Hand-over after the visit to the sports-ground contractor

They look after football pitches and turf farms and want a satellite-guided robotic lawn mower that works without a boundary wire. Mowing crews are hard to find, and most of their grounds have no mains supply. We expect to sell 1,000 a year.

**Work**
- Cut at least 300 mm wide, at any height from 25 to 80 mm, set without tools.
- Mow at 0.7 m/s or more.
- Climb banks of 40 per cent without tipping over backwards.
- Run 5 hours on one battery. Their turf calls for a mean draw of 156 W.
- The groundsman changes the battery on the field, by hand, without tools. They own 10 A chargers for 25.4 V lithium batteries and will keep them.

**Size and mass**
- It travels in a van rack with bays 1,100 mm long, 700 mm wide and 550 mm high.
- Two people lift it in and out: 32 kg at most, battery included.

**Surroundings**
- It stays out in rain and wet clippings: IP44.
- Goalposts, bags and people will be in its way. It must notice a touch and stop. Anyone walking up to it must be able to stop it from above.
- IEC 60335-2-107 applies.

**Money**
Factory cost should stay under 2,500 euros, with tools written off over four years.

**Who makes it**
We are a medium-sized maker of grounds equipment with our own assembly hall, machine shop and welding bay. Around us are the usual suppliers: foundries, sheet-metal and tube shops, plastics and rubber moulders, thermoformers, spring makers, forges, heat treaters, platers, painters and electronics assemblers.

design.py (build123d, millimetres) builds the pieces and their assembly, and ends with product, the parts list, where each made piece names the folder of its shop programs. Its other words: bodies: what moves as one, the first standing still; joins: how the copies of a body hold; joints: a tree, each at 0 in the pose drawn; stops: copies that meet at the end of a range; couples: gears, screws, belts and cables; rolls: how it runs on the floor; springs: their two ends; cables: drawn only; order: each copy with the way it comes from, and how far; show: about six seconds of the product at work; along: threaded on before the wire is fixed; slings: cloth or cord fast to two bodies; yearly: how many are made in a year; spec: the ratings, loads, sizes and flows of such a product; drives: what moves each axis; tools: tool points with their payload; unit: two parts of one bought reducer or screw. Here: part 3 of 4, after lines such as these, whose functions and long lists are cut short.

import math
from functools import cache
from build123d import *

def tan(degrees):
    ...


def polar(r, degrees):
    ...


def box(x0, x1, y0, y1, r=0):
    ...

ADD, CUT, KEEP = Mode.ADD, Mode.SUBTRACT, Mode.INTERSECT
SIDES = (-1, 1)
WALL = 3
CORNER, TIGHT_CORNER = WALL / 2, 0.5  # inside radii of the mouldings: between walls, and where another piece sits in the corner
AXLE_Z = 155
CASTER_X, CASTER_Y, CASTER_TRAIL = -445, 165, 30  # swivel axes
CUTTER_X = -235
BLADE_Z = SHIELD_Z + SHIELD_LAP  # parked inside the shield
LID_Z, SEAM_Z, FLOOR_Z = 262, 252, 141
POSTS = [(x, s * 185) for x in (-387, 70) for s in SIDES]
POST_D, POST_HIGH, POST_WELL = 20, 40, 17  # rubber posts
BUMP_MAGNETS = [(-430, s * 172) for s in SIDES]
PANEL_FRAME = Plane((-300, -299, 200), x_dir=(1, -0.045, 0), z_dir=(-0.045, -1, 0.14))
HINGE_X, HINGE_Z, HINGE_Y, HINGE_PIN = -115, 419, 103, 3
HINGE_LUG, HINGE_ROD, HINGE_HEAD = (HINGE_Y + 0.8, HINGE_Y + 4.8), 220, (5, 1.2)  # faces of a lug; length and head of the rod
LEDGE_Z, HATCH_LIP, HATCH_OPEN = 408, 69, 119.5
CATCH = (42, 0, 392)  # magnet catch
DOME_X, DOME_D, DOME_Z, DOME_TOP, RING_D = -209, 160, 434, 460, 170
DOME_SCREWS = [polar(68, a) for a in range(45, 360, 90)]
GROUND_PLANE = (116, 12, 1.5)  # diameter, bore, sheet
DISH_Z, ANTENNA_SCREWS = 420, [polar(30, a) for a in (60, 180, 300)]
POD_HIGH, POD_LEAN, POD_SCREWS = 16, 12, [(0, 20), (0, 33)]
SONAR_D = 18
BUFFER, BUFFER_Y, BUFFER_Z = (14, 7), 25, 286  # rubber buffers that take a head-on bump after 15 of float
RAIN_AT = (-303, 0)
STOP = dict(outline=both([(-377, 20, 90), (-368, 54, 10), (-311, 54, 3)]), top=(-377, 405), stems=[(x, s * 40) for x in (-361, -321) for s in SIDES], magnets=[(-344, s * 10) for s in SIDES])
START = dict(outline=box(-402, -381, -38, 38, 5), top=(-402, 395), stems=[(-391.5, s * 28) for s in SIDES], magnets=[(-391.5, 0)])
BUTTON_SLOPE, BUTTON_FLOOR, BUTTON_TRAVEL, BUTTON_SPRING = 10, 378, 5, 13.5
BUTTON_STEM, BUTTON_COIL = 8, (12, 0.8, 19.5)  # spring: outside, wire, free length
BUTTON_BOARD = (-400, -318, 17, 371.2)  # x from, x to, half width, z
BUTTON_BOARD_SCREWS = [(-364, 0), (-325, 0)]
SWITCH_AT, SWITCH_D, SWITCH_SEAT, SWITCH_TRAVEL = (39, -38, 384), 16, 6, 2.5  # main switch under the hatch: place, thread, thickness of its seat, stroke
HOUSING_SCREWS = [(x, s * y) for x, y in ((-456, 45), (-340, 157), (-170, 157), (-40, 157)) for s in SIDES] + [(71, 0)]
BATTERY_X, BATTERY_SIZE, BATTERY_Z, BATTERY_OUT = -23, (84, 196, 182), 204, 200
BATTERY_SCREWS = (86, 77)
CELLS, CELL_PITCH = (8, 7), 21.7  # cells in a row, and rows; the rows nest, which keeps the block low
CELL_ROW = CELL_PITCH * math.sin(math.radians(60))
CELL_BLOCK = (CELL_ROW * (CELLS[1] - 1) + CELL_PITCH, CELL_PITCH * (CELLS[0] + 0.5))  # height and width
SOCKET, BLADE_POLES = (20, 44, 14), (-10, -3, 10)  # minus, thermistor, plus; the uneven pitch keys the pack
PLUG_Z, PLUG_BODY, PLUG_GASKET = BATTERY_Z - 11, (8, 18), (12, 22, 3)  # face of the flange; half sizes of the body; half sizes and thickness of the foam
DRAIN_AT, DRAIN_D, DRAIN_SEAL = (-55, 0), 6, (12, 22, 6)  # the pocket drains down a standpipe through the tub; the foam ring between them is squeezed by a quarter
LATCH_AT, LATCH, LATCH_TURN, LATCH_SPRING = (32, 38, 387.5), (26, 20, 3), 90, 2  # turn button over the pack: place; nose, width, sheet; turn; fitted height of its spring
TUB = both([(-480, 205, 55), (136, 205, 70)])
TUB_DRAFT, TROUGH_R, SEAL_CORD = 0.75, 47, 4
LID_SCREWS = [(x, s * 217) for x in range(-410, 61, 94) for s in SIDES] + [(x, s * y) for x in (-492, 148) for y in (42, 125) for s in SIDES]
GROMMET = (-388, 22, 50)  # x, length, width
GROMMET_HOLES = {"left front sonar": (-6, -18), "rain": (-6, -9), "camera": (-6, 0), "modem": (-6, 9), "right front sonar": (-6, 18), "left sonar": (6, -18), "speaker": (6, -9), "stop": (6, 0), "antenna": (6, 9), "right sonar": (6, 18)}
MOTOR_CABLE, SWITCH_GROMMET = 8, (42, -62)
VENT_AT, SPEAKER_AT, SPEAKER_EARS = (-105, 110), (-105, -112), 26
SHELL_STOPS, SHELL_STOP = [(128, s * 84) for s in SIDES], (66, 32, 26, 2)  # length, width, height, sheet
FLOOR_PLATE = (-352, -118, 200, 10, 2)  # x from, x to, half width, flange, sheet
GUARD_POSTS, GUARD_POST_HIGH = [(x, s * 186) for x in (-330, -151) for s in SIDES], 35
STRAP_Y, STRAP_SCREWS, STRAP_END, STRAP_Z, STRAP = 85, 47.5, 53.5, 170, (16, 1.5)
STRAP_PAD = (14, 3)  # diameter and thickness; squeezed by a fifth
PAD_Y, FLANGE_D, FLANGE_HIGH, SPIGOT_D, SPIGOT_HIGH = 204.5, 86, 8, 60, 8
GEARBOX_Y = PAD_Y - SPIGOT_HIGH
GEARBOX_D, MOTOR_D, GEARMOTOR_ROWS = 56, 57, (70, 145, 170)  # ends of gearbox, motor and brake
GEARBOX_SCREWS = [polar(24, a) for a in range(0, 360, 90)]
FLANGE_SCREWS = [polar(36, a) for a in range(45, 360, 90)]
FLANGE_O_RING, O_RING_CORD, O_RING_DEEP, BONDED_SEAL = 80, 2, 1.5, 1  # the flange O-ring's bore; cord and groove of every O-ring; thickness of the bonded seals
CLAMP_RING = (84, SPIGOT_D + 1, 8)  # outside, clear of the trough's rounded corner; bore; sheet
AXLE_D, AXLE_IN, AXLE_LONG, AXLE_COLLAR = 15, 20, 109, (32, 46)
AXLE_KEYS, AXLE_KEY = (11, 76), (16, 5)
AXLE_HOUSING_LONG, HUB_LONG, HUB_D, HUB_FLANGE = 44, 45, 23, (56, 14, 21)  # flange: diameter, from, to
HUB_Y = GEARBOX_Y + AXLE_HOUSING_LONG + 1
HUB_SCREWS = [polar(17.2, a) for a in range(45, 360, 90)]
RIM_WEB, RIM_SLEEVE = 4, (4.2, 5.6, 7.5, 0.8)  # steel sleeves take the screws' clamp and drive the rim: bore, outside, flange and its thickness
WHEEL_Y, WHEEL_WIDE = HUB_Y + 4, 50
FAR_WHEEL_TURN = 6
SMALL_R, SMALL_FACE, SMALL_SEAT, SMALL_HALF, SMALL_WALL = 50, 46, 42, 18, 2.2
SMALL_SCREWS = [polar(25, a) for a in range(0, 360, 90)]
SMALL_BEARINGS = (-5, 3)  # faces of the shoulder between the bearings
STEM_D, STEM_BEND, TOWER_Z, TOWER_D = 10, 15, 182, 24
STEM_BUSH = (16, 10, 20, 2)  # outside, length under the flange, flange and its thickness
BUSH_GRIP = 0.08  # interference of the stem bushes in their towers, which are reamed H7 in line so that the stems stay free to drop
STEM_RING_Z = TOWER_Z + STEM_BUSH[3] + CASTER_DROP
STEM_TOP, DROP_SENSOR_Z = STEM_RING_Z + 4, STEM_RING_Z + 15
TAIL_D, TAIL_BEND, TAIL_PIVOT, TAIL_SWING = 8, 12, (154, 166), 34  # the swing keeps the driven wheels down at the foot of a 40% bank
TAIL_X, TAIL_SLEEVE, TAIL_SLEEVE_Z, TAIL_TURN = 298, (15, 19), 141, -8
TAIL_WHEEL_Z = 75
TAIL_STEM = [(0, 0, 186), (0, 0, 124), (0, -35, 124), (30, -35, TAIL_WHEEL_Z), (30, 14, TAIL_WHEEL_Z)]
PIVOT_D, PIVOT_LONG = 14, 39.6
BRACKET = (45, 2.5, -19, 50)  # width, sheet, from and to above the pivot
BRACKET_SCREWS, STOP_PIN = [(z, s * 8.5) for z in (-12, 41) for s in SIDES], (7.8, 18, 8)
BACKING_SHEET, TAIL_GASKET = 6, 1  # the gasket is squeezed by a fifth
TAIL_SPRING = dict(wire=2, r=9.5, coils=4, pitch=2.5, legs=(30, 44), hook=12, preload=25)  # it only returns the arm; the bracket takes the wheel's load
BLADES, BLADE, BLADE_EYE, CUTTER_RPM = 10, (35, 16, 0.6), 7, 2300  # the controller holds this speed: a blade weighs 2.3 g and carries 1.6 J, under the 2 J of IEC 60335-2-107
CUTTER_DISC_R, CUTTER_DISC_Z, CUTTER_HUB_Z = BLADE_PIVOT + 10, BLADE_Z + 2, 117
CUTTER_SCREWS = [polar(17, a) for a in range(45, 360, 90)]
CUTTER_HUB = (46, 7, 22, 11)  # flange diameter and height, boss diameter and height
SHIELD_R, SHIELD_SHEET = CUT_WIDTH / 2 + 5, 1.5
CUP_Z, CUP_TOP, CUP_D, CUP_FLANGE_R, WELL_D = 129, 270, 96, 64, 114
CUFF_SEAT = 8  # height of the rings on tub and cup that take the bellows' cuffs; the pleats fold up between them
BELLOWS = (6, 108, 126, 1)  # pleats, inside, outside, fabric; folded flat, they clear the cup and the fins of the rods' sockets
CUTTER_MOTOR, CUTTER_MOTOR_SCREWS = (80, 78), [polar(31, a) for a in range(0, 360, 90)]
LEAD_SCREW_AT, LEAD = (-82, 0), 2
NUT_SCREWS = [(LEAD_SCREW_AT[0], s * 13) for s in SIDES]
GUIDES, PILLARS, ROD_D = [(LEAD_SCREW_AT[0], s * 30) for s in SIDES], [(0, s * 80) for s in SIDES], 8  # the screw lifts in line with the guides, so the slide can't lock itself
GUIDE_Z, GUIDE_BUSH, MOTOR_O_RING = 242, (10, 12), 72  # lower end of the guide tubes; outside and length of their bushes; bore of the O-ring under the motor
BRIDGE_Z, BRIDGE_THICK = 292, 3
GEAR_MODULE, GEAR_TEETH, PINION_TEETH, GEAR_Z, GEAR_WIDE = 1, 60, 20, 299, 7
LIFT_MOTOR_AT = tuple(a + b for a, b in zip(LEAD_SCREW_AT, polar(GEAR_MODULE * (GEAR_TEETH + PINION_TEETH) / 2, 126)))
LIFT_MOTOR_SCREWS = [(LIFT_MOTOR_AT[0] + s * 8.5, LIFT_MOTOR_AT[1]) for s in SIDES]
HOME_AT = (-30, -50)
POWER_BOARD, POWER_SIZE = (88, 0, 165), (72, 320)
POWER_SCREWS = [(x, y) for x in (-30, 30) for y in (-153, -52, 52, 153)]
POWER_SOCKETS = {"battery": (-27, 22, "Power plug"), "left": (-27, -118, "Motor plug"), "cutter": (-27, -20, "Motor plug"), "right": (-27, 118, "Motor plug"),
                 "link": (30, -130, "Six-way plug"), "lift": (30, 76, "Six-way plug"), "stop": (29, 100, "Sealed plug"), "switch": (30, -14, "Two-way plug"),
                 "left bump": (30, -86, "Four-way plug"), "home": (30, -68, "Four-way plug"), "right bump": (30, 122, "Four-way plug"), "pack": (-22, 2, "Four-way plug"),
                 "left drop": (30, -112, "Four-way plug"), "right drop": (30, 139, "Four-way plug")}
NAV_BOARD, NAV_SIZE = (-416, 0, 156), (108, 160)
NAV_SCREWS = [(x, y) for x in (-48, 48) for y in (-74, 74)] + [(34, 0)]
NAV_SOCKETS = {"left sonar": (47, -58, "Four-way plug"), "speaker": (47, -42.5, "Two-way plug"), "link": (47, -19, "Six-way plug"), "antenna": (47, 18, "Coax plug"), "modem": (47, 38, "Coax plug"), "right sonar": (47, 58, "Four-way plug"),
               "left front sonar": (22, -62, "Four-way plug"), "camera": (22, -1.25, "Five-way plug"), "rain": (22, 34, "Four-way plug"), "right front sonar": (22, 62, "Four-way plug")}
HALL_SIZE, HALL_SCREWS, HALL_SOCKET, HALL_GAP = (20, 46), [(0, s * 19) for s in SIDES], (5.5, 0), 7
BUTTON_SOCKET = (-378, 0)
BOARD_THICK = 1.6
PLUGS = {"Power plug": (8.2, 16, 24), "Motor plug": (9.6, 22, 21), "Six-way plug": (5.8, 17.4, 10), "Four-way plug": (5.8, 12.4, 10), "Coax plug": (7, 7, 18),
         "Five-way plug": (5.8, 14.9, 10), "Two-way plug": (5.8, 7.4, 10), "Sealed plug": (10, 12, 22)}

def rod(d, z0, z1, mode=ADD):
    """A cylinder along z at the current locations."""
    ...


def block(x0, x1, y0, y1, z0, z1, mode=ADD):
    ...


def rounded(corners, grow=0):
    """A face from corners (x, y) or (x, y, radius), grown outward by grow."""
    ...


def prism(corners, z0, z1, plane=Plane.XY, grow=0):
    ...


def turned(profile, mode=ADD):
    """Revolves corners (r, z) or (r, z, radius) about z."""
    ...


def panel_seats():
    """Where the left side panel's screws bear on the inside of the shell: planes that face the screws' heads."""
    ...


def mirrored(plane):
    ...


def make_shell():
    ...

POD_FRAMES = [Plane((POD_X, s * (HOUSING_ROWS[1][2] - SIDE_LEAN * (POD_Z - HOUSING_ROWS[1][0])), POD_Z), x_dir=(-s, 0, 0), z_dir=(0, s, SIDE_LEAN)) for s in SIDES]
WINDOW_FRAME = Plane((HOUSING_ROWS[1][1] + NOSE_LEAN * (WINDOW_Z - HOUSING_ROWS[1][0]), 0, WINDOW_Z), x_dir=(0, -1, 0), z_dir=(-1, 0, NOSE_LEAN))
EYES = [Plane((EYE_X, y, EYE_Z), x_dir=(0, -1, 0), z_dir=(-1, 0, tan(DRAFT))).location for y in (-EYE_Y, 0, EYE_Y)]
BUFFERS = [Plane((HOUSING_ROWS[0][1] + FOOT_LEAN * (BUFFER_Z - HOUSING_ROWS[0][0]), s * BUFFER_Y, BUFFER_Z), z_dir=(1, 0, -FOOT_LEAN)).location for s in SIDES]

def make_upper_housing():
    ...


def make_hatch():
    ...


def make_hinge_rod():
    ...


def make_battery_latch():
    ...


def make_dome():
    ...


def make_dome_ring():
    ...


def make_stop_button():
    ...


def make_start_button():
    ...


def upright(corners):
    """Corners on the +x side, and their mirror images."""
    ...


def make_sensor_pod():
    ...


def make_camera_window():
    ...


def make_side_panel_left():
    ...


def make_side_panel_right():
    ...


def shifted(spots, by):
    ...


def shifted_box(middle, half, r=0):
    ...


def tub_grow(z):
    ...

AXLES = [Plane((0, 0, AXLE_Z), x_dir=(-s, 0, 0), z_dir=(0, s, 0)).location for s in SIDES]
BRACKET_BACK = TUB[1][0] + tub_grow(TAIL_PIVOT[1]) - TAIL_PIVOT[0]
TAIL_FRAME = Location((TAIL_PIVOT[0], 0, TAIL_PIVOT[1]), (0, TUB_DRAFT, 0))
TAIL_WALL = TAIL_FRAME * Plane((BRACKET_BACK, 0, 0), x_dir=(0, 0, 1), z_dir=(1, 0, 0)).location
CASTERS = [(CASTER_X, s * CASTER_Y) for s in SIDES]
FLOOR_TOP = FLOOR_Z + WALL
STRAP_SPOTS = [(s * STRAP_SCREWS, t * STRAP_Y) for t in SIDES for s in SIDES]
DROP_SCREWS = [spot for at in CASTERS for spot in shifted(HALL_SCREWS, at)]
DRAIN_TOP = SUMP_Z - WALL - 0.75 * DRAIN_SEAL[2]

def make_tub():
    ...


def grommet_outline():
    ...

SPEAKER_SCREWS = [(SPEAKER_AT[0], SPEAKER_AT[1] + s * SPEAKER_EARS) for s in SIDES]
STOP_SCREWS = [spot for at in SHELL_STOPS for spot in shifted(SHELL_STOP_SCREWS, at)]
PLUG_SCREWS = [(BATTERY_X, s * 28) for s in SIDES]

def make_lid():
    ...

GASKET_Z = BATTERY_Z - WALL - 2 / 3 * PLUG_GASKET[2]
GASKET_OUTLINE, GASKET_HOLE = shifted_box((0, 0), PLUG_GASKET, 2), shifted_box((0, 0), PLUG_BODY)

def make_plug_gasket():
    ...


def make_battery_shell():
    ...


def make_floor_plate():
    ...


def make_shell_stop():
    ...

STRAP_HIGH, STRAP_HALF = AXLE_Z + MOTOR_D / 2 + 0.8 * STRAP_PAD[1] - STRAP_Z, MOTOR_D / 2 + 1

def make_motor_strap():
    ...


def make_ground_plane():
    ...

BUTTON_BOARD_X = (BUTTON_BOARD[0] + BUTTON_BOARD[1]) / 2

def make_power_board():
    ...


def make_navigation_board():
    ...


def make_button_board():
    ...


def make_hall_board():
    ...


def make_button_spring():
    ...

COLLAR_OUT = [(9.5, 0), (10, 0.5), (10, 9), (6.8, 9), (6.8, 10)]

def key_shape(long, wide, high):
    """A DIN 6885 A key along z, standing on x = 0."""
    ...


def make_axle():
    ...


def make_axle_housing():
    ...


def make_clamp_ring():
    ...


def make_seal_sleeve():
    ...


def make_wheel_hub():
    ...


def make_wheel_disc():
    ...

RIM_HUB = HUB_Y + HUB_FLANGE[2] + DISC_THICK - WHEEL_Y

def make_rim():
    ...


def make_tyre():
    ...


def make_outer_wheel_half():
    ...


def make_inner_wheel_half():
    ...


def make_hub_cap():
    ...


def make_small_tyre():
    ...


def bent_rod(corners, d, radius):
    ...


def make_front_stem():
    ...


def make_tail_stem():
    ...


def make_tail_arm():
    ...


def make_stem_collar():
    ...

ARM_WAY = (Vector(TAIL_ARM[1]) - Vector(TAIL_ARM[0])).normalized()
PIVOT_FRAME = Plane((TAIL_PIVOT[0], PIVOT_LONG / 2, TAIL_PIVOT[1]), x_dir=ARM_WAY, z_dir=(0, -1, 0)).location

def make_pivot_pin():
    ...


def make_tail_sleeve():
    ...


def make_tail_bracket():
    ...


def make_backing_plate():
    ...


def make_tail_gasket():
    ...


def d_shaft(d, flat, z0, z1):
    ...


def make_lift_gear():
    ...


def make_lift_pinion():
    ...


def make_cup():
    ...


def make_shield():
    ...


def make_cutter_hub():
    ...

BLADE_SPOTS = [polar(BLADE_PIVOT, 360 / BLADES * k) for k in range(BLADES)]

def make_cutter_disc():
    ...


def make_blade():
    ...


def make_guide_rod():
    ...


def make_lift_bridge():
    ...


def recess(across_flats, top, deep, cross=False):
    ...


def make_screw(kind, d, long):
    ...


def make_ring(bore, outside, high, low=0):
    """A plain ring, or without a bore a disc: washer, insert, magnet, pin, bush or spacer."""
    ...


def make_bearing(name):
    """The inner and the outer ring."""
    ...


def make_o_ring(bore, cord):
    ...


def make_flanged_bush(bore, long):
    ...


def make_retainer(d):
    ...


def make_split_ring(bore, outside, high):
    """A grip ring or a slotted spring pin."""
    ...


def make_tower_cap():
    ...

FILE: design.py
@cache
def make_flanged_sleeve(bore, outside, long, flange, thick):
    with BuildPart() as sleeve:
        turned([(bore / 2, -long), (outside / 2 - 0.3, -long), (outside / 2, 0.3 - long), (outside / 2, 0), (flange / 2, 0), (flange / 2, thick), (bore / 2, thick)])
    return sleeve.part


@cache
def make_main_switch():
    """Case, plunger and nut."""
    r, low = SWITCH_D / 2, -1.5 - SWITCH_TRAVEL
    with BuildPart() as case:
        turned([(0, -24), (r - 1, -24), (r - 1, -12), (r, -11), (r, 0), (r + 1.5, 0), (r + 1.5, 2, 1), (6.1, 2), (6.1, -0.5), (6.6, -0.5), (6.6, low), (0, low)])
    with BuildPart() as plunger:
        turned([(0, -1.5), (6.5, -1.5), (6.5, -0.5), (6, -0.5), (6, 5, 1), (0, 5)])
    with BuildPart() as nut:
        with BuildSketch(Plane.XY.offset(-SWITCH_SEAT)):
            RegularPolygon(9.5, 6, major_radius=False, rotation=30)
            Circle(r, mode=CUT)
        extrude(amount=-3)
    return case.part, plunger.part, nut.part


@cache
def make_dome_cap():
    with BuildPart() as cap:
        turned([(TAIL_D / 2, -6), (5.3, -6), (5.3, -1.5), (4.4, -1.5), (4.4, 3, 3.5), (0, 3), (0, 0), (TAIL_D / 2, 0)])
    return cap.part


@cache
def make_shoulder_screw(d, shoulder, high, long, head):
    with BuildPart() as screw:
        turned([(0, -high - long), (0.4 * d, -high - long), (d / 2, 0.12 * d - high - long), (d / 2, -high), (shoulder / 2, -high), (shoulder / 2, 0), (head / 2, 0), (head / 2, 2.4, 1.4), (0, 2.4)])
        add(recess(4, 2.4, 1.6, d < 5), mode=CUT)
    return screw.part


@cache
def make_guard_post():
    with BuildPart() as post:
        add(recess(7, GUARD_POST_HIGH - 1, GUARD_POST_HIGH - 1))
        rod(4, -10, 0)
    return post.part


@cache
def make_shell_post():
    with BuildPart() as post:
        turned([(0, -10), (3, -10), (3, 0), (POST_D / 2, 0), (POST_D / 2, 3), (7.5, 12, 10), (7.5, POST_HIGH - 12, 10), (POST_D / 2, POST_HIGH - 3), (POST_D / 2, POST_HIGH), (3, POST_HIGH), (3, POST_HIGH - 10), (0, POST_HIGH - 10)])
    return post.part


@cache
def make_lip_seal():
    with BuildPart() as seal:
        turned([(14, 0), (14, 6), (10.6, 6), (9.9, 2), (10.6, 0.8), (11.6, 0.8), (11.6, 4.6), (12.6, 4.6), (12.6, 0)])
    return seal.part


@cache
def make_seal_cord():
    with BuildPart() as cord:
        path = rounded(TUB, 1.5).outer_wire()
        with BuildSketch(Plane(path @ 0, z_dir=path % 0)):
            Circle(SEAL_CORD / 2)
        sweep(path=path)
    return cord.part


MOTOR_LEAD = (MOTOR_D / 2, -GEARMOTOR_ROWS[2] + 14)


@cache
def make_gearmotor():
    gears, motor, brake = (-v for v in GEARMOTOR_ROWS)
    with BuildPart() as case:
        turned([(12.6, 2.7), (15.97, 2.7), (15.97, 0), (GEARBOX_D / 2, 0), (GEARBOX_D / 2, gears + 6), (GEARBOX_D / 2 - 2, gears + 6), (GEARBOX_D / 2 - 2, gears), (MOTOR_D / 2, gears),
                (MOTOR_D / 2, motor), (MOTOR_D / 2 - 2, motor), (MOTOR_D / 2 - 2, brake, 2), (0, brake), (0, -26), (15, -26), (15, -20), (12.6, -20)])
        with Locations(Plane((0, 0, MOTOR_LEAD[1]), z_dir=(1, 1, 0))):
            rod(13, 0, MOTOR_LEAD[0])
        with Locations(*GEARBOX_SCREWS):
            rod(5, -12, 0, CUT)
    return case.part


@cache
def make_gearmotor_output():
    with BuildPart() as output:
        rod(25, -25.9, 2)
        rod(29.6, -25.9, -20.1)
        rod(AXLE_D, -22, 2, CUT)
        block(0, AXLE_D / 2 + 2.3, -AXLE_KEY[1] / 2, AXLE_KEY[1] / 2, -22, 2, CUT)
    return output.part


@cache
def make_cutter_motor():
    r, high = CUTTER_MOTOR[0] / 2, CUTTER_MOTOR[1]
    with BuildPart() as case:
        turned([(6.1, -3), (15, -3), (15, 0), (r, 0), (r, 10), (r - 1.5, 10), (r - 1.5, high - 10), (r, high - 10), (r, high, 3), (0, high), (0, high - 8), (6.1, high - 8)])
        with Locations((25, 0)):
            rod(14, high, high + 5)
        with Locations(*CUTTER_MOTOR_SCREWS):
            rod(5, 0, 10, CUT)
    return case.part


@cache
def make_cutter_shaft():
    top = CUTTER_HUB_Z + CUTTER_HUB[3] - CUP_Z - 4
    end = CUTTER_HUB_Z - 2.5 - CUP_Z - 4
    with BuildPart() as shaft:
        rod(12, top, CUTTER_MOTOR[1] - 8.1)
        rod(9.98, end, top)
        block(3, 6.2, -1.49, 1.49, end + 2, top - 2)
        rod(5, end, end + 13, CUT)
    return shaft.part


@cache
def make_lift_motor():
    with BuildPart() as case:
        turned([(2.05, 2.5), (3.5, 2.5), (3.5, 0), (12.5, 0), (12.5, -23), (12.2, -23), (12.2, -55), (10.5, -55), (10.5, -66), (0, -66), (0, -10), (2.05, -10)])
        with Locations(*shifted(LIFT_MOTOR_SCREWS, (-LIFT_MOTOR_AT[0], -LIFT_MOTOR_AT[1]))):
            rod(3, -6, 0, CUT)
    return case.part


@cache
def make_lift_motor_shaft():
    with BuildPart() as shaft:
        rod(4, -9.9, GEAR_Z - BRIDGE_Z)
        add(d_shaft(4, 1.5, 0, GEAR_Z + GEAR_WIDE - BRIDGE_Z))
    return shaft.part


LEAD_SCREW_Z = FLOOR_Z + 7


@cache
def make_lead_screw():
    neck, gear = BRIDGE_Z - 1 - LEAD_SCREW_Z, GEAR_Z - LEAD_SCREW_Z
    with BuildPart() as screw:
        rod(6, 0, gear)
        rod(10, 6, neck - 0.2)  # 0.2 of end play under the flange of the bush
        add(d_shaft(6, 2.5, gear, gear + GEAR_WIDE + 3))
    return screw.part


@cache
def make_lead_nut():
    with BuildPart() as nut:
        add(prism(box(-9, 9, -18, 18, 8), -6, 0))
        rod(14, 0, 15)
        rod(10.1, -6, 15, CUT)
        with Locations(*shifted(NUT_SCREWS, (-LEAD_SCREW_AT[0], 0))):
            rod(3, -6, 0, CUT)
    return nut.part


@cache
def make_bellows():
    pleats, inside, outside, fabric = BELLOWS
    r, high = WELL_D / 2 + 0.1, CUP_TOP - FLOOR_TOP
    step = (high - 2 * CUFF_SEAT) / pleats / 2
    creases = [(outside / 2 - fabric if k % 2 else inside / 2, CUFF_SEAT + k * step) for k in range(1, 2 * pleats)]
    fold = [(r, CORNER), (r, CUFF_SEAT), *creases, (r, high - CUFF_SEAT), (r, high - CORNER)]
    with BuildPart() as bellows:
        turned([*fold, *((x + fabric, z) for x, z in reversed(fold))])
    return bellows.part


@cache
def make_cell_block():
    with BuildPart() as cells:
        with Locations(*((CELL_ROW * (k - (CELLS[1] - 1) / 2), CELL_PITCH * (n - (CELLS[0] - 1) / 2 + (0.25, -0.25)[k % 2])) for k in range(CELLS[1]) for n in range(CELLS[0]))):
            rod(21.2, -35, 35)
        long, wide = (v / 2 for v in CELL_BLOCK)
        for s in SIDES:  # holders with the nickel strips
            block(-long - 0.3, long + 0.3, -wide, wide, s * 31.5, s * 37.5)
        block(-long - 3.5, -long, -45, 45, -32.5, 32.5)  # protection board
    return cells.part


@cache
def make_battery_socket():
    x, y, z = (v / 2 for v in SOCKET)
    with BuildPart() as socket:
        block(-x, x, -y, y, 0, 2 * z)
        block(-x - 3, x + 3, -y - 3, y + 3, 3.4, 6)
        with Locations(*((0, y) for y in BLADE_POLES)):
            block(-5.5, 5.5, -0.79, 0.79, 0, 12, CUT)
        add([prism(upright([(1.8, 0), (0.79, 3)]), -5.5, 5.5, Plane.YZ).moved(Location((0, y))) for y in BLADE_POLES], mode=CUT)  # funnels
    return socket.part

@cache
def make_battery_plug():
    with BuildPart() as plug:
        add([prism(GASKET_HOLE, 0, 10.8), prism(GASKET_OUTLINE, 0, GASKET_Z - PLUG_Z), prism(shifted_box((0, 0), (PLUG_GASKET[0], 34), 4), -2, 0)])
        with Locations(*((0, y) for y in BLADE_POLES)):
            block(-4.8, 4.8, -0.75, 0.75, 10, 22)
        with Locations(*shifted(PLUG_SCREWS, (-BATTERY_X, 0))):
            rod(3.9, -2, 0, CUT)
    return plug.part


@cache
def make_plug(kind):
    """A board socket with its keyed plug in it."""
    deep, wide, high = PLUGS[kind]
    with BuildPart() as plug:
        if kind == "Coax plug":
            block(-deep / 2, deep / 2, -wide / 2, wide / 2, 0, 3)
            rod(deep, 3, high)
        else:
            block(-deep / 2, deep / 2, -wide / 2, wide / 2, 0, 0.65 * high)
            block(0.6 - deep / 2, deep / 2 - 0.6, 0.8 - wide / 2, wide / 2 - 0.8, 0, high)
            block(-deep / 2, 0, -1.6, 1.6, 0, 0.9 * high)
    return plug.part


@cache
def make_sonar():
    r = SONAR_D / 2 + 0.1
    with BuildPart() as sonar:
        turned([(0, -26), (6, -26), (6, -16), (r, -15), (r, 0), (10.6, 0), (10.6, 1.8, 1), (7.4, 1.8), (7.4, 0.8), (7, 0.8), (7, 1.6), (0, 1.6)])
    return sonar.part


@cache
def make_camera():
    with BuildPart() as camera:
        block(-12, 12, -11, 11, -16, 0)
        rod(13.8, 0, 2.5)
    return camera.part


@cache
def make_rain_sensor():
    with BuildPart() as sensor:
        turned([(0, -14), (4.1, -14), (4.1, 0), (6, 0), (6, 4, 2), (0, 4)])
    return sensor.part


@cache
def make_antenna():
    with BuildPart() as antenna:
        turned([(0, -6), (4, -6), (4, 0), (45, 0), (45, 14, 2), (36, 14), (36, 24, 2), (0, 24)])
        with Locations(*ANTENNA_SCREWS):
            rod(3, 0, 8, CUT)
    return antenna.part


@cache
def make_speaker():
    with BuildPart() as speaker:
        turned([(0, 0), (20, 0), (20, 16), (17, 16), (6, 11), (0, 13)])
        add(prism(box(-6, 6, -SPEAKER_EARS - 6, SPEAKER_EARS + 6, 5), 0, 2))
        with Locations(*((0, s * SPEAKER_EARS) for s in SIDES)):
            rod(4.6, 0, 2, CUT)
    return speaker.part


@cache
def make_grommet():
    outline = [(x - GROMMET[0], y, r) for x, y, r in grommet_outline()]
    with BuildPart() as grommet:
        add([prism(outline, -WALL - 4, 0, grow=0.15), prism(outline, 0, 2.5, grow=3)])
        with Locations(*GROMMET_HOLES.values()):
            rod(2.8, -10, 5, CUT)
    return grommet.part


@cache
def make_vent():
    with BuildPart() as vent:
        turned([(0, -7), (6.05, -7), (6.05, 0), (8.5, 0), (8.5, 6, 2), (0, 6)])
    return vent.part


def spring_corners():
    """The tail spring in the pivot's plane: start of the fixed leg, the angles at which the wire meets and leaves the coil, end of the moving leg."""
    wire, r, (fixed, moving) = TAIL_SPRING["wire"], TAIL_SPRING["r"], TAIL_SPRING["legs"]
    start = Vector(BRACKET_BACK + BRACKET[1] + wire / 2 + fixed * tan(TUB_DRAFT), fixed)
    end = Vector(ARM_WAY.X, ARM_WAY.Z) * moving + Vector(-ARM_WAY.Z, ARM_WAY.X) * (TAIL_D + wire) / 2
    bearing, spread = lambda v: math.degrees(math.atan2(v.Y, v.X)), lambda v: math.degrees(math.acos(r / v.length))
    return start, bearing(start) + spread(start), bearing(end) - spread(end) + 360, end


def spring_high():
    _, meets, leaves, _ = spring_corners()
    return TAIL_SPRING["pitch"] * (TAIL_SPRING["coils"] + (leaves - meets) / 360)


@cache
def make_tail_spring():
    wire, r, hook = (TAIL_SPRING[k] for k in ("wire", "r", "hook"))
    start, meets, leaves, end = spring_corners()
    high = spring_high()
    tip = Vector(end.X, end.Y, -high)
    leave = Vector(*polar(r, leaves), -high)
    with BuildPart() as spring:
        turned(box(r - wire / 2, r + wire / 2, -high - wire / 2, wire / 2, wire / 2 - 0.05))
        with Locations(Plane(start, z_dir=Vector(*polar(r, meets)) - start)):
            rod(wire - 0.02, 0, (Vector(*polar(r, meets)) - start).length)
        add(bent_rod([leave, tip, tip - Vector(0, 0, hook)], wire - 0.02, 4))
    return spring.part


def at(x, y, z, turn=0):
    return Location((x, y, z), (0, 0, turn))


def under(x, y, z, turn=0):
    """Upside down."""
    return at(x, y, z, turn) * Rot(180, 0, 0)


def up(z):
    return Pos(0, 0, z)


def flip(z):
    return under(0, 0, z)


def along_y(x, y, z, s=-1):
    """z points to the side s."""
    return Plane((x, y, z), x_dir=(-s, 0, 0), z_dir=(0, s, 0)).location


WHEELS = [AXLES[0], AXLES[1] * Rot(0, 0, FAR_WHEEL_TURN)]
DRIVES = [a * up(GEARBOX_Y) * Rot(0, 0, turn) for a, turn in zip(AXLES, (0, 90))]
GEARBOX_SEATS = [d * at(x, y, SPIGOT_HIGH + FLANGE_HIGH) for d in DRIVES for x, y in GEARBOX_SCREWS]
FLANGE_SEATS = [a * at(x, y, PAD_Y + FLANGE_HIGH) for a in AXLES for x, y in FLANGE_SCREWS]
SHAFTS = [w * up(GEARBOX_Y - AXLE_IN) for w in WHEELS]
TAIL_SWIVEL = at(TAIL_X, 0, 0, TAIL_TURN)
SMALL = [*(along_y(x + CASTER_TRAIL, y, SMALL_R) for x, y in CASTERS), TAIL_SWIVEL * along_y(TAIL_STEM[-1][0], 0, TAIL_WHEEL_Z, 1)]
FRONT_BEARINGS = [w * up(z) for w in SMALL[:2] for z in (SMALL_BEARINGS[0] - 6, SMALL_BEARINGS[1])]
COLLAR_Z = FLOOR_Z - STEM_BUSH[3] - COLLAR_OUT[-1][1]
TAIL_BEARINGS = [SMALL[2] * up(z) for z in (SMALL_BEARINGS[0] - 7, SMALL_BEARINGS[1])]
AXLE_BEARINGS = [s * up(z) for s in SHAFTS for z in (AXLE_COLLAR[0] - 9, AXLE_COLLAR[1])]
CUTTER = at(CUTTER_X, 0, 0)
BATTERY = Plane((BATTERY_X, 0, BATTERY_Z + BATTERY_SIZE[2] / 2), x_dir=(0, 0, 1), z_dir=(1, 0, 0)).location
HALL_BOARDS = [*(under(x, y, LID_Z - WALL - HALL_GAP) for x, y in BUMP_MAGNETS), CUTTER * at(*HOME_AT, BRIDGE_Z + BRIDGE_THICK + 4), *(at(x, y, DROP_SENSOR_Z) for x, y in CASTERS)]
BUTTON_FRAME = under(BUTTON_BOARD_X, 0, BUTTON_BOARD[3] + BOARD_THICK)
SONARS = [*(p.location * up(POD_HIGH + 3) for p in POD_FRAMES), *EYES[::2]]
RAIN = at(*RAIN_AT, LEDGE_Z)
CAMERA = EYES[1] * up(-WALL)
PANELS = [PANEL_FRAME.location, Plane(Vector(PANEL_FRAME.origin.X, -PANEL_FRAME.origin.Y, PANEL_FRAME.origin.Z), x_dir=(-PANEL_FRAME.x_dir.X, PANEL_FRAME.x_dir.Y, -PANEL_FRAME.x_dir.Z), z_dir=mirrored(PANEL_FRAME).z_dir).location]
STEMS = STOP["stems"] + START["stems"]
SOCKETS = {**{("power", name): (at(*POWER_BOARD) * at(x, y, BOARD_THICK), kind) for name, (x, y, kind) in POWER_SOCKETS.items()},
           **{("nav", name): (at(*NAV_BOARD) * at(x, y, BOARD_THICK), kind) for name, (x, y, kind) in NAV_SOCKETS.items()},
           **{("hall", k): (board * at(*HALL_SOCKET, BOARD_THICK), "Four-way plug") for k, board in enumerate(HALL_BOARDS)},
           ("button", 0): (BUTTON_FRAME * at(BUTTON_SOCKET[0] - BUTTON_BOARD_X, 0, BOARD_THICK), "Sealed plug")}
BOARD_SCREWS = [*(at(x, y, POWER_BOARD[2] + BOARD_THICK) for x, y in shifted(POWER_SCREWS, POWER_BOARD)), *(at(x, y, NAV_BOARD[2] + BOARD_THICK) for x, y in shifted(NAV_SCREWS, NAV_BOARD)),
                *(b * at(*spot, BOARD_THICK) for b in HALL_BOARDS[:2] for spot in HALL_SCREWS), *(under(x, y, BUTTON_BOARD[3]) for x, y in BUTTON_BOARD_SCREWS),
                *(at(x, y, DROP_SENSOR_Z + BOARD_THICK) for x, y in DROP_SCREWS)]
TAIL_SPRING_AT = along_y(TAIL_PIVOT[0], -TAIL_D / 2 - 1.5 - spring_high(), TAIL_PIVOT[1])


def plugs(kind):
    return [place * make_plug(kind) for place, k in SOCKETS.values() if k == kind]


if __name__ == "__main__":
    assembly = Compound(children=[
        Location() * make_tub(),  # Tub-1
        Location() * make_lid(),  # Lid-1
        up(SEAM_Z - 3 + SEAL_CORD / 2 - 0.5) * make_seal_cord(),  # Seal cord-1
        *[at(x, y, SEAM_Z + WALL) * make_screw("TAPPING", 4.2, 16) for x, y in LID_SCREWS],  # Lid screw
        CUTTER * flip(FLOOR_Z) * make_floor_plate(),  # Floor plate-1
        *[under(x, y, FLOOR_Z - FLOOR_PLATE[4]) * make_guard_post() for x, y in GUARD_POSTS],  # Guard post
        *[under(x, y, FLOOR_Z) * make_ring(4, 5, 0, -8) for x, y in GUARD_POSTS],  # Floor insert
        at(GROMMET[0], 0, LID_Z) * make_grommet(),  # Grommet-1
        at(*SWITCH_GROMMET, LID_Z) * make_flanged_sleeve(3.8, 8.3, 6, 12, 2),  # Switch grommet-1
        at(*DRAIN_AT, DRAIN_TOP) * make_ring(*DRAIN_SEAL),  # Drain seal-1
        at(*VENT_AT, LID_Z) * make_vent(),  # Vent-1
        at(*SPEAKER_AT, LID_Z) * make_speaker(),  # Speaker-1
        *[at(x, y, LID_Z) * make_shell_stop() for x, y in SHELL_STOPS],  # Shell stop
        *[at(x, y, LID_Z + 2) * make_screw("TAPPING", 4.2, 13) for x, y in STOP_SCREWS + SPEAKER_SCREWS],  # Bracket screw
        *[d * make_axle_housing() for d in DRIVES],  # Axle housing
        *[d * make_gearmotor() for d in DRIVES],  # Gearmotor
        *[w * up(GEARBOX_Y) * make_gearmotor_output() for w in WHEELS],  # Gearmotor output
        *[p * make_ring(5.7, 9, BONDED_SEAL) for p in GEARBOX_SEATS + FLANGE_SEATS],  # Screw seal
        *[p * up(BONDED_SEAL) * make_screw("ISO4762", 5, 25) for p in GEARBOX_SEATS],  # Gearbox screw
        *[a * up(TUB[0][1] + tub_grow(AXLE_Z) - WALL) * up(-CLAMP_RING[2] / 2) * Rot(TUB_DRAFT, 0, 0) * flip(CLAMP_RING[2] / 2) * make_clamp_ring() for a in AXLES],  # Clamp ring
        *[p * up(BONDED_SEAL) * make_screw("ISO4762", 5, 20) for p in FLANGE_SEATS],  # Flange screw
        *[d * up(SPIGOT_HIGH + O_RING_DEEP / 2) * make_o_ring(FLANGE_O_RING, O_RING_CORD) for d in DRIVES],  # Flange O-ring
        *[d * up(AXLE_HOUSING_LONG - 6) * make_lip_seal() for d in DRIVES],  # Lip seal
        *[p * make_bearing("6002")[0] for p in AXLE_BEARINGS],  # Axle bearing inner
        *[p * make_bearing("6002")[1] for p in AXLE_BEARINGS],  # Axle bearing outer
        *[s * make_axle() for s in SHAFTS],  # Axle
        *[s * at(AXLE_D / 2 - 3, 0, z) * key_shape(*AXLE_KEY, 5) for s in SHAFTS for z in AXLE_KEYS],  # Key
        *[s * up(AXLE_COLLAR[1] + 9) * make_seal_sleeve() for s in SHAFTS],  # Seal sleeve
        *[w * up(HUB_Y) * make_wheel_hub() for w in WHEELS],  # Wheel hub
        *[w * up(HUB_Y + HUB_LONG) * make_ring(8.4, 21, 4) for w in WHEELS],  # Hub washer
        *[w * up(HUB_Y + HUB_LONG + 4) * make_screw("ISO7380", 8, 16) for w in WHEELS],  # Hub screw
        *[w * up(HUB_Y + HUB_FLANGE[2]) * make_wheel_disc() for w in WHEELS],  # Wheel disc
        *[w * up(WHEEL_Y) * make_rim() for w in WHEELS],  # Rim
        *[w * up(WHEEL_Y) * make_tyre() for w in WHEELS],  # Tyre
        *[w * at(x, y, WHEEL_Y + RIM_HUB + RIM_WEB) * make_flanged_sleeve(*RIM_SLEEVE[:2], RIM_WEB, *RIM_SLEEVE[2:]) for w in WHEELS for x, y in HUB_SCREWS],  # Rim sleeve
        *[w * at(x, y, WHEEL_Y + RIM_HUB + RIM_WEB + RIM_SLEEVE[3]) * make_screw("ISO4762", 4, 14) for w in WHEELS for x, y in HUB_SCREWS],  # Rim screw
        *[at(0, s * STRAP_Y, STRAP_Z) * make_motor_strap() for s in SIDES],  # Motor strap
        *[at(0, s * STRAP_Y, STRAP_Z + STRAP_HIGH) * make_ring(0, STRAP_PAD[0], 0, -STRAP_PAD[1]) for s in SIDES],  # Strap pad
        *[at(x, y, STRAP_Z + STRAP[1]) * make_screw("TAPPING", 3.5, 13) for x, y in STRAP_SPOTS],  # Strap screw
        *[at(x, y, 0) * make_front_stem() for x, y in CASTERS],  # Front stem
        *[at(x, y, COLLAR_Z) * make_stem_collar() for x, y in CASTERS],  # Stem collar
        *[Plane((x + STEM_D / 2 + 5, y, COLLAR_Z + 4.5), z_dir=(1, 0, 0)).location * make_ring(0, 4, 0, -5) for x, y in CASTERS],  # Set screw
        *[p * make_bearing("6900")[0] for p in FRONT_BEARINGS],  # Caster bearing inner
        *[p * make_bearing("6900")[1] for p in FRONT_BEARINGS],  # Caster bearing outer
        *[p * make_flanged_sleeve(STEM_D + 0.12, STEM_BUSH[0] + BUSH_GRIP, *STEM_BUSH[1:]) for x, y in CASTERS for p in (under(x, y, FLOOR_Z), at(x, y, TOWER_Z))],  # Stem bush
        *[at(x, y, STEM_TOP) * make_ring(0, 8, 3) for x, y in CASTERS],  # Stem magnet
        *[p * make_split_ring(STEM_D, 17, 1.2) for p in (*(at(x, y, STEM_RING_Z) for x, y in CASTERS), *(w * q for w in SMALL[:2] for q in (flip(SMALL_BEARINGS[0] - 6), up(SMALL_BEARINGS[1] + 6))))],  # Front retainer
        *[at(x, y, TOWER_Z) * make_tower_cap() for x, y in CASTERS],  # Tower cap
        *[w * flip(0) * make_inner_wheel_half() for w in SMALL],  # Inner wheel half
        *[w * make_outer_wheel_half() for w in SMALL],  # Outer wheel half
        *[w * flip(3 - SMALL_HALF) * make_hub_cap() for w in SMALL],  # Hub cap
        *[w * make_small_tyre() for w in SMALL],  # Small tyre
        *[w * at(x, y, 2.5) * make_screw("TAPPING", 3.5, 13) for w in SMALL for x, y in SMALL_SCREWS],  # Wheel screw
        TAIL_WALL * make_tail_bracket(),  # Tail bracket-1
        TAIL_WALL * up(-WALL - 0.8 * TAIL_GASKET) * make_tail_gasket(),  # Tail gasket-1
        TAIL_WALL * up(-WALL - 0.8 * TAIL_GASKET - BACKING_SHEET) * make_backing_plate(),  # Backing plate-1
        *[TAIL_WALL * at(x, y, BRACKET[1]) * make_screw("ISO7380", 5, 12) for x, y in BRACKET_SCREWS],  # Tail screw
        TAIL_FRAME * along_y(STOP_PIN[0], BRACKET[0] / 2, STOP_PIN[1]) * make_split_ring(STOP_PIN[2] - 3, STOP_PIN[2] + 0.04, BRACKET[0]),  # Stop pin-1
        PIVOT_FRAME * make_pivot_pin(),  # Pivot pin-1
        *[along_y(TAIL_PIVOT[0], s * (PIVOT_LONG / 2 + 3), TAIL_PIVOT[1], s) * make_shoulder_screw(6, 7.92, 3, 7, 13) for s in SIDES],  # Pivot screw
        Location() * make_tail_arm(),  # Tail arm-1
        TAIL_SPRING_AT * make_tail_spring(),  # Tail spring-1
        at(TAIL_X, 0, TAIL_SLEEVE_Z) * make_tail_sleeve(),  # Tail sleeve-1
        *[TAIL_SWIVEL * p * make_flanged_bush(TAIL_D, 7) for p in (flip(TAIL_SLEEVE_Z), up(TAIL_SLEEVE_Z + TAIL_SLEEVE[1]))],  # Tail bush
        TAIL_SWIVEL * make_tail_stem(),  # Tail stem-1
        TAIL_SWIVEL * up(TAIL_STEM[0][2]) * make_dome_cap(),  # Dome cap-1
        TAIL_SWIVEL * flip(TAIL_SLEEVE_Z - 1.1) * make_ring(8.4, 15, 1.6),  # Thrust washer-1
        *[p * make_split_ring(TAIL_D, 14.4, 1) for p in (TAIL_SWIVEL * up(TAIL_SLEEVE_Z + TAIL_SLEEVE[1] + 1), SMALL[2] * flip(SMALL_BEARINGS[0] - 7), SMALL[2] * up(SMALL_BEARINGS[1] + 7))],  # Tail retainer
        *[p * make_bearing("608")[0] for p in TAIL_BEARINGS],  # Tail bearing inner
        *[p * make_bearing("608")[1] for p in TAIL_BEARINGS],  # Tail bearing outer
        *[CUTTER * at(x, y, FLOOR_TOP) * make_ring(4.5, 7, BONDED_SEAL) for x, y in GUIDES + PILLARS],  # Rod seal
        *[CUTTER * at(x, y, FLOOR_TOP + BONDED_SEAL) * make_guide_rod() for x, y in GUIDES + PILLARS],  # Guide rod
        *[CUTTER * p * make_screw("ISO7380", 4, 12) for x, y in GUIDES + PILLARS for p in [under(x, y, FLOOR_Z - FLOOR_PLATE[4])]],  # Rod screw
        CUTTER * up(BRIDGE_Z) * make_lift_bridge(),  # Lift bridge-1
        *[CUTTER * at(x, y, BRIDGE_Z + BRIDGE_THICK) * make_screw("ISO7380", 4, 10) for x, y in GUIDES + PILLARS],  # Bridge screw
        CUTTER * at(*LEAD_SCREW_AT, LEAD_SCREW_Z) * make_lead_screw(),  # Lead screw-1
        CUTTER * at(*LEAD_SCREW_AT, LEAD_SCREW_Z) * make_bearing("626")[0],  # Screw bearing inner-1
        CUTTER * at(*LEAD_SCREW_AT, LEAD_SCREW_Z) * make_bearing("626")[1],  # Screw bearing outer-1
        CUTTER * under(*LEAD_SCREW_AT, BRIDGE_Z) * make_flanged_bush(6, 3),  # Screw bush-1
        CUTTER * at(*LEAD_SCREW_AT, CUP_TOP) * make_lead_nut(),  # Lead nut-1
        *[CUTTER * at(x, y, CUP_TOP + 4) * make_screw("ISO7045", 3, 10) for x, y in NUT_SCREWS],  # Nut screw
        CUTTER * at(*LEAD_SCREW_AT, GEAR_Z) * make_lift_gear(),  # Lift gear-1
        CUTTER * at(*LEAD_SCREW_AT, GEAR_Z + GEAR_WIDE) * make_retainer(6),  # Gear retainer-1
        CUTTER * at(*LIFT_MOTOR_AT, GEAR_Z, 180 / PINION_TEETH) * make_lift_pinion(),  # Lift pinion-1
        CUTTER * at(*LIFT_MOTOR_AT, BRIDGE_Z) * make_lift_motor(),  # Lift motor-1
        CUTTER * at(*LIFT_MOTOR_AT, BRIDGE_Z, 180 / PINION_TEETH) * make_lift_motor_shaft(),  # Lift motor shaft-1
        *[CUTTER * at(x, y, BRIDGE_Z + BRIDGE_THICK) * make_screw("ISO7045", 3, 8) for x, y in LIFT_MOTOR_SCREWS],  # Lift motor screw
        CUTTER * up(CUP_Z) * make_cup(),  # Cup-1
        *[CUTTER * at(x, y, z) * make_ring(ROD_D + 0.08, GUIDE_BUSH[0] + 0.04, GUIDE_BUSH[1]) for z in (GUIDE_Z + 0.5, BRIDGE_Z - 0.5 - GUIDE_BUSH[1]) for x, y in GUIDES],  # Guide bush
        CUTTER * up(FLOOR_TOP) * make_bellows(),  # Bellows-1
        CUTTER * up(CUP_Z + 4 - O_RING_DEEP / 2) * make_o_ring(MOTOR_O_RING, O_RING_CORD),  # Motor O-ring-1
        CUTTER * up(CUP_Z + 4) * make_cutter_motor(),  # Cutter motor-1
        CUTTER * up(CUP_Z + 4) * make_cutter_shaft(),  # Cutter shaft-1
        CUTTER * flip(CUP_Z) * make_shield(),  # Shield-1
        *[CUTTER * under(x, y, CUP_Z - SHIELD_SHEET) * make_screw("ISO7380", 5, 12) for x, y in CUTTER_MOTOR_SCREWS],  # Motor screw
        CUTTER * up(CUTTER_HUB_Z) * make_cutter_hub(),  # Cutter hub-1
        CUTTER * flip(CUTTER_HUB_Z - 3) * make_ring(5.3, 15, 1.2),  # Shaft washer-1
        CUTTER * flip(CUTTER_HUB_Z - 4.2) * make_screw("ISO7380", 5, 12),  # Shaft screw-1
        CUTTER * up(CUTTER_DISC_Z) * make_cutter_disc(),  # Cutter disc-1
        *[CUTTER * under(x, y, CUTTER_HUB_Z - WALL) * make_screw("ISO7380", 4, 10) for x, y in CUTTER_SCREWS],  # Disc screw
        *[CUTTER * under(x, y, CUTTER_DISC_Z - 0.8) * make_ring(4, 5, 0, -8) for x, y in BLADE_SPOTS],  # Blade insert
        *[CUTTER * at(x, y, BLADE_Z, 360 / BLADES * k) * make_blade() for k, (x, y) in enumerate(BLADE_SPOTS)],  # Blade
        *[CUTTER * under(x, y, BLADE_Z) * make_shoulder_screw(4, 6, CUTTER_DISC_Z - 0.8 - BLADE_Z, 7, 11) for x, y in BLADE_SPOTS],  # Blade screw
        at(*POWER_BOARD) * make_power_board(),  # Power board-1
        at(*NAV_BOARD) * make_navigation_board(),  # Navigation board-1
        BUTTON_FRAME * make_button_board(),  # Button board-1
        *[p * make_hall_board() for p in HALL_BOARDS],  # Hall board
        *[p * make_screw("TAPPING", 2.9, 9.5) for p in BOARD_SCREWS],  # Board screw
        *[HALL_BOARDS[2] * at(x, y, -4) * make_ring(3.2, 6, 4) for x, y in HALL_SCREWS],  # Spacer
        *[HALL_BOARDS[2] * at(x, y, BOARD_THICK) * make_screw("ISO7045", 3, 10) for x, y in HALL_SCREWS],  # Sensor screw
        *plugs("Power plug"),  # Power plug
        *plugs("Motor plug"),  # Motor plug
        *plugs("Six-way plug"),  # Six-way plug
        *plugs("Five-way plug"),  # Five-way plug
        *plugs("Four-way plug"),  # Four-way plug
        *plugs("Two-way plug"),  # Two-way plug
        *plugs("Sealed plug"),  # Sealed plug
        *plugs("Coax plug"),  # Coax plug
        *[p * make_ring(0, 10, 5) for p in (*(at(x, y, LID_Z + 4) for x, y in BUMP_MAGNETS), CUTTER * at(*HOME_AT, BRIDGE_Z - 7))],  # Sensor magnet
        at(BATTERY_X, 0, PLUG_Z) * make_battery_plug(),  # Battery plug-1
        at(BATTERY_X, 0, GASKET_Z) * make_plug_gasket(),  # Plug gasket-1
        *[under(x, y, PLUG_Z - 2) * make_screw("TAPPING", 3.5, 9.5) for x, y in PLUG_SCREWS],  # Plug screw
        *[BATTERY * Rot(turn, 0, 0) * make_battery_shell() for turn in (0, 180)],  # Battery shell
        BATTERY * make_cell_block(),  # Cell block-1
        at(BATTERY_X, 0, BATTERY_Z) * make_battery_socket(),  # Battery socket-1
        *[BATTERY * Rot(turn, 0, 0) * at(s * BATTERY_SCREWS[1], -BATTERY_SCREWS[0], WALL) * make_screw("TAPPING", 3.5, 13) for turn in (0, 180) for s in SIDES],  # Battery screw
        Location() * make_upper_housing(),  # Upper housing-1
        *[at(x, y, LID_Z + WALL) * make_screw("TAPPING", 4.2, 13) for x, y in HOUSING_SCREWS],  # Housing screw
        Location() * make_hatch(),  # Hatch-1
        along_y(HINGE_X, HINGE_LUG[1] + 0.1 + HINGE_HEAD[1], HINGE_Z) * make_hinge_rod(),  # Hinge rod-1
        along_y(HINGE_X, -HINGE_LUG[1] - 0.1, HINGE_Z) * make_retainer(HINGE_PIN),  # Hinge retainer-1
        at(*LATCH_AT) * make_ring(6, 7, 0, -10),  # Latch insert-1
        at(*LATCH_AT) * make_battery_latch(),  # Battery latch-1
        at(*LATCH_AT) * up(LATCH[2]) * make_ring(8.4, 12, LATCH_SPRING),  # Latch spring-1
        at(*LATCH_AT) * up(LATCH[2] + LATCH_SPRING) * make_shoulder_screw(6, 7.92, LATCH[2] + LATCH_SPRING, 9, 13),  # Latch screw-1
        *[at(*CATCH[:2], z) * make_ring(0, 10, 3) for z in (CATCH[2] - 3, CATCH[2])],  # Catch magnet
        at(DOME_X, 0, LEDGE_Z) * make_dome_ring(),  # Dome ring-1
        at(DOME_X, 0, DOME_Z) * make_dome(),  # Dome-1
        at(DOME_X, 0, DOME_Z - O_RING_DEEP / 2) * make_o_ring(155, O_RING_CORD),  # Dome O-ring-1
        *[under(DOME_X + x, y, LEDGE_Z - WALL) * make_screw("TAPPING", 3.5, 38) for x, y in DOME_SCREWS],  # Dome screw
        at(DOME_X, 0, DISH_Z) * make_ground_plane(),  # Ground plane-1
        at(DOME_X, 0, DISH_Z + GROUND_PLANE[2]) * make_antenna(),  # Antenna-1
        *[under(DOME_X + x, y, DISH_Z - 2.5) * make_screw("ISO7045", 3, 10) for x, y in ANTENNA_SCREWS],  # Antenna screw
        Location() * make_stop_button(),  # Stop button-1
        Location() * make_start_button(),  # Start button-1
        *[at(x, y, BUTTON_FLOOR) * make_button_spring() for x, y in STEMS],  # Button spring
        *[under(x, y, BUTTON_FLOOR - WALL) * make_retainer(BUTTON_STEM) for x, y in STEMS],  # Button retainer
        *[at(x, y, BUTTON_FLOOR + BUTTON_TRAVEL + 0.5) * make_ring(0, 8, 3) for x, y in STOP["magnets"] + START["magnets"]],  # Button magnet
        *[p.location * make_sensor_pod() for p in POD_FRAMES],  # Sensor pod
        *[p.location * under(x, y, -WALL) * make_screw("TAPPING", 2.9, 9.5) for p in POD_FRAMES for x, y in POD_SCREWS],  # Pod screw
        *[p * make_sonar() for p in SONARS],  # Sonar
        WINDOW_FRAME.location * make_camera_window(),  # Camera window-1
        CAMERA * make_camera(),  # Camera-1
        RAIN * make_rain_sensor(),  # Rain sensor-1
        at(*SWITCH_AT) * make_main_switch()[0],  # Main switch-1
        at(*SWITCH_AT) * make_main_switch()[1],  # Switch plunger-1
        at(*SWITCH_AT) * make_main_switch()[2],  # Switch nut-1

        *[p * make_ring(0, BUFFER[0], 0, -BUFFER[1]) for p in BUFFERS],  # Buffer
        *[at(x, y, LID_Z) * make_ring(6, 7, 0, -10) for x, y in POSTS],  # Post insert
        *[at(x, y, LID_Z) * make_shell_post() for x, y in POSTS],  # Shell post
        Location() * make_shell(),  # Shell-1
        *[at(x, y, LID_Z + POST_HIGH + WALL) * make_ring(6.4, 12, 1.6) for x, y in POSTS],  # Post washer
        *[at(x, y, LID_Z + POST_HIGH + WALL + 1.6) * make_screw("ISO7380", 6, 12) for x, y in POSTS],  # Post screw
        PANELS[0] * make_side_panel_left(),  # Side panel left-1
        PANELS[1] * make_side_panel_right(),  # Side panel right-1
        *[p.location * up(0.1) * make_screw("TAPPING", 2.9, 9.5) for p in (*panel_seats(), *map(mirrored, panel_seats()))],  # Panel screw
    ])


def copies(piece, *numbers):
    return [f"{piece}-{n}" for n in numbers]


def every(piece, count):
    return copies(piece, *range(1, count + 1))


def made(material, finish, **more):
    return {"material": material, "finish": finish, **more}


def bought(name, finish=None, material=None, grams=None, **more):
    return {"bought": name, **{k: v for k, v in (("finish", finish), ("material", material), ("grams", grams)) if v}, **more}


def thread(d, spots, z0, z1, male=False):
    return [{"male": male, "d": d, "pitch": {3: 0.5, 4: 0.7, 5: 0.8, 6: 1, 8: 1.25, 16: 1}[d], "from": [x, y, z0], "to": [x, y, z1]} for x, y in spots]


BLACK, YELLOW, GREY, STEEL = "#2d2f2f plastic", "#e3d764 plastic", "#3c3e40 plastic", "stainless steel"
GEARMOTOR = "brushless geared motor 24 V 80 W 3600 rpm with Hall sensors, spring-applied brake and 72:1 planetary gearbox, hollow keyed output 15"
CUTTER_DRIVE = "brushless motor 24 V 170 W 2500 rpm with Hall sensors, two sealed 6000 bearings and shaft seal"
LIFT_DRIVE = "DC geared motor 24 V 3 W 300 rpm, 25 across, with encoder"
LEAD_SET = "lead screw Tr10x2 with machined ends and flanged acetal nut"
MAIN_SWITCH = "latching push switch M16x1, IP67, 36 V 3 A, with a sealing flange and a potted lead"
MIDDLE = [(0, 0)]
PIECES = {
    "Shell": made("ASA", BLACK), "Side panel left": made("ASA", BLACK), "Side panel right": made("ASA", BLACK), "Upper housing": made("ASA", BLACK),
    "Hatch": made("ASA", BLACK), "Dome": made("ASA", BLACK), "Dome ring": made("ASA", BLACK), "Sensor pod": made("ASA", BLACK),
    "Stop button": made("PC-ABS", "#c82e2e plastic"), "Start button": made("PC-ABS", "#ecebe2 plastic"), "Camera window": made("acrylic", "#15171a plastic"),
    "Tub": made("PP-GF30", "#252626 plastic"), "Lid": made("PP-GF30", "#252626 plastic"), "Battery shell": made("PC-ABS V0", GREY),
    "Rim": made("PP-GF30", YELLOW), "Tyre": made("rubber NR", "black rubber"), "Wheel disc": made("mild steel S235", "#d2c65c paint"),
    "Inner wheel half": made("PP", YELLOW), "Outer wheel half": made("PP", YELLOW), "Hub cap": made("PP", YELLOW), "Small tyre": made("rubber NR", "black rubber"),
    "Axle": made("stainless steel 303", STEEL), "Axle housing": made("aluminium 6061-T6", "aluminium"), "Seal sleeve": made("stainless steel 303", STEEL), "Wheel hub": made("free-cutting steel 11SMnPb30", "zinc steel"),
    "Front stem": made("alloy steel 42CrMo4", "zinc steel"), "Stem collar": made("stainless steel 303", STEEL),
    "Tail bracket": made("galvanised steel DX51D", "zinc steel"), "Backing plate": made("mild steel S235", "zinc steel"), "Clamp ring": made("aluminium 5052-H32", "aluminium"), "Pivot pin": made("structural steel S355", "zinc steel"),
    "Tail arm": made("alloy steel 42CrMo4", "zinc steel"), "Tail sleeve": made("structural steel S355", "zinc steel"), "Tail stem": made("stainless steel 304", STEEL),
    "Tail spring": made("stainless spring steel 301", STEEL), "Button spring": made("stainless steel 304", STEEL), "Hinge rod": made("stainless steel 304", STEEL), "Battery latch": made("stainless steel 304", STEEL),
    "Tail gasket": made("rubber EPDM", "black rubber"), "Plug gasket": made("foam", "black rubber"),  # closed-cell EPDM
    "Floor plate": made("galvanised steel DX51D", "zinc steel"), "Shell stop": made("galvanised steel DX51D", "zinc steel"), "Motor strap": made("galvanised steel DX51D", "zinc steel"),
    "Ground plane": made("aluminium 5052-H32", "aluminium"), "Lift bridge": made("aluminium 5052-H32", "aluminium"), "Shield": made("aluminium 5052-H32", "aluminium"),
    "Guide rod": made("stainless steel 303", STEEL), "Lift gear": made("acetal (POM)", "white plastic"), "Lift pinion": made("PA6", "#d8d2bc plastic"),
    "Cup": made("PBT-GF30", GREY), "Cutter disc": made("PA6-GF30", GREY), "Cutter hub": made("aluminium 6061-T6", "aluminium"), "Blade": made("stainless steel 420", STEEL),
    "Power board": made("FR4", "green"), "Navigation board": made("FR4", "green"), "Button board": made("FR4", "green"), "Hall board": made("FR4", "green"),
}
for name, piece in PIECES.items():
    piece["folder"] = name.lower().replace(" ", "_")
# Every machine screw comes with a locking patch, which also seals the threads of the tail screws; the patch is not drawn
for size, names in {
    "TAPPING 2.9x9.5": ["Board screw", "Pod screw", "Panel screw"], "TAPPING 3.5x9.5": ["Plug screw"], "TAPPING 3.5x13": ["Strap screw", "Wheel screw", "Battery screw"], "TAPPING 3.5x38": ["Dome screw"],
    "TAPPING 4.2x13": ["Bracket screw", "Housing screw"], "TAPPING 4.2x16": ["Lid screw"], "ISO7045 M3x8": ["Lift motor screw"], "ISO7045 M3x10": ["Nut screw", "Sensor screw", "Antenna screw"],
    "ISO7380 M4x10": ["Bridge screw", "Disc screw"], "ISO7380 M4x12": ["Rod screw"], "ISO7380 M5x12": ["Motor screw", "Shaft screw", "Tail screw"], "ISO7380 M6x12": ["Post screw"], "ISO7380 M8x16": ["Hub screw"],
    "ISO4762 M4x14": ["Rim screw"], "ISO4762 M5x20": ["Flange screw"], "ISO4762 M5x25": ["Gearbox screw"], "ISO4026 M4x5": ["Set screw"], "ISO7089 M6": ["Post washer"],
    "INSERT M4x8": ["Floor insert", "Blade insert"], "INSERT M6x10": ["Post insert", "Latch insert"], "FOOT 14x3": ["Strap pad"], "FOOT 14x7": ["Buffer"],
    "MAGNET 10x5": ["Sensor magnet"], "MAGNET 10x3": ["Catch magnet"], "MAGNET 8x3": ["Button magnet", "Stem magnet"], "ORING 80x2": ["Flange O-ring"], "ORING 72x2": ["Motor O-ring"], "ORING 155x2": ["Dome O-ring"],
}.items():
    PIECES.update({name: bought(size, STEEL if size.startswith(("ISO", "TAPPING")) else None) for name in names})
for name, size in (("Axle bearing", "6002"), ("Caster bearing", "6900"), ("Tail bearing", "608"), ("Screw bearing", "626")):
    PIECES.update({f"{name} {ring}": bought(f"BEARING {size} 2RS", "steel", "steel") for ring in ("inner", "outer")})
PIECES.update({
    "Gearmotor": bought(GEARMOTOR, "aluminium", "steel", 1900, threads=thread(5, GEARBOX_SCREWS, 0, -12)), "Gearmotor output": bought(GEARMOTOR, "steel", "steel", 75),
    "Cutter motor": bought(CUTTER_DRIVE, "black paint", "aluminium", 1350, threads=thread(5, CUTTER_MOTOR_SCREWS, 0, 10)),
    "Cutter shaft": bought(CUTTER_DRIVE, "steel", "stainless steel", 80, threads=thread(5, MIDDLE, CUTTER_HUB_Z - CUP_Z - 6.5, CUTTER_HUB_Z - CUP_Z + 6.5)),
    "Lift motor": bought(LIFT_DRIVE, "zinc steel", "steel", 100, threads=thread(3, [(s * 8.5, 0) for s in SIDES], 0, -6)), "Lift motor shaft": bought(LIFT_DRIVE, "steel", "steel", 2),
    "Lead screw": bought(LEAD_SET, STEEL, "stainless steel", 75), "Lead nut": bought(LEAD_SET, "black plastic", "acetal (POM)", 5, threads=thread(3, shifted(NUT_SCREWS, (-LEAD_SCREW_AT[0], 0)), 0, -6)),
    "Key": bought("parallel key DIN 6885 A 5x5x16", "steel", "steel"), "Hub washer": bought("heavy washer DIN 7349 8.4", "zinc steel", "stainless steel"),
    "Shaft washer": bought("wide washer DIN 9021 5.3", STEEL, "stainless steel"), "Button retainer": bought("push-on retaining clip 8", STEEL, "stainless spring steel"),
    "Lip seal": bought("radial shaft seal 20x28x6 NBR", "black rubber", "rubber NBR"), "Seal cord": bought("O-ring cord 4, soft EPDM of 40 Shore A, spliced", "black rubber", "rubber EPDM"),
    "Screw seal": bought("bonded seal 5.7x9x1, stainless steel with an NBR lip", STEEL, "stainless steel"), "Rod seal": bought("bonded seal 4.5x7x1, stainless steel with an NBR lip", STEEL, "stainless steel"),
    "Front retainer": bought("grip ring clip for a plain shaft 10", STEEL, "stainless spring steel"), "Tail retainer": bought("grip ring clip for a plain shaft 8", STEEL, "stainless spring steel"),
    "Stop pin": bought("slotted spring pin ISO 8752 8x45", STEEL, "stainless spring steel"), "Thrust washer": bought("small washer ISO 7092 8.4", STEEL, "stainless steel 304"),
    "Hinge retainer": bought("push-on retaining clip 3", STEEL, "stainless spring steel"), "Tower cap": bought("soft round end cap 24x33", "black rubber", "TPE"),
    "Gear retainer": bought("push-on retaining clip 6", STEEL, "stainless spring steel"), "Dome cap": bought("capped push-on clip 8", "chrome", "stainless steel"),
    "Tail bush": bought("flanged polymer plain bush 8x10x8", "#c8c8c4 plastic", "acetal (POM)"), "Screw bush": bought("flanged polymer plain bush 6x8x4", "#c8c8c4 plastic", "acetal (POM)"),
    "Guide bush": bought("polymer plain bush 8x10x12", "#c8c8c4 plastic", "acetal (POM)"), "Stem bush": bought("flanged polymer plain bush 10x16x12", "#c8c8c4 plastic", "acetal (POM)"), "Spacer": bought("nylon spacer 3.2x6x4", "white plastic", "PA6"),
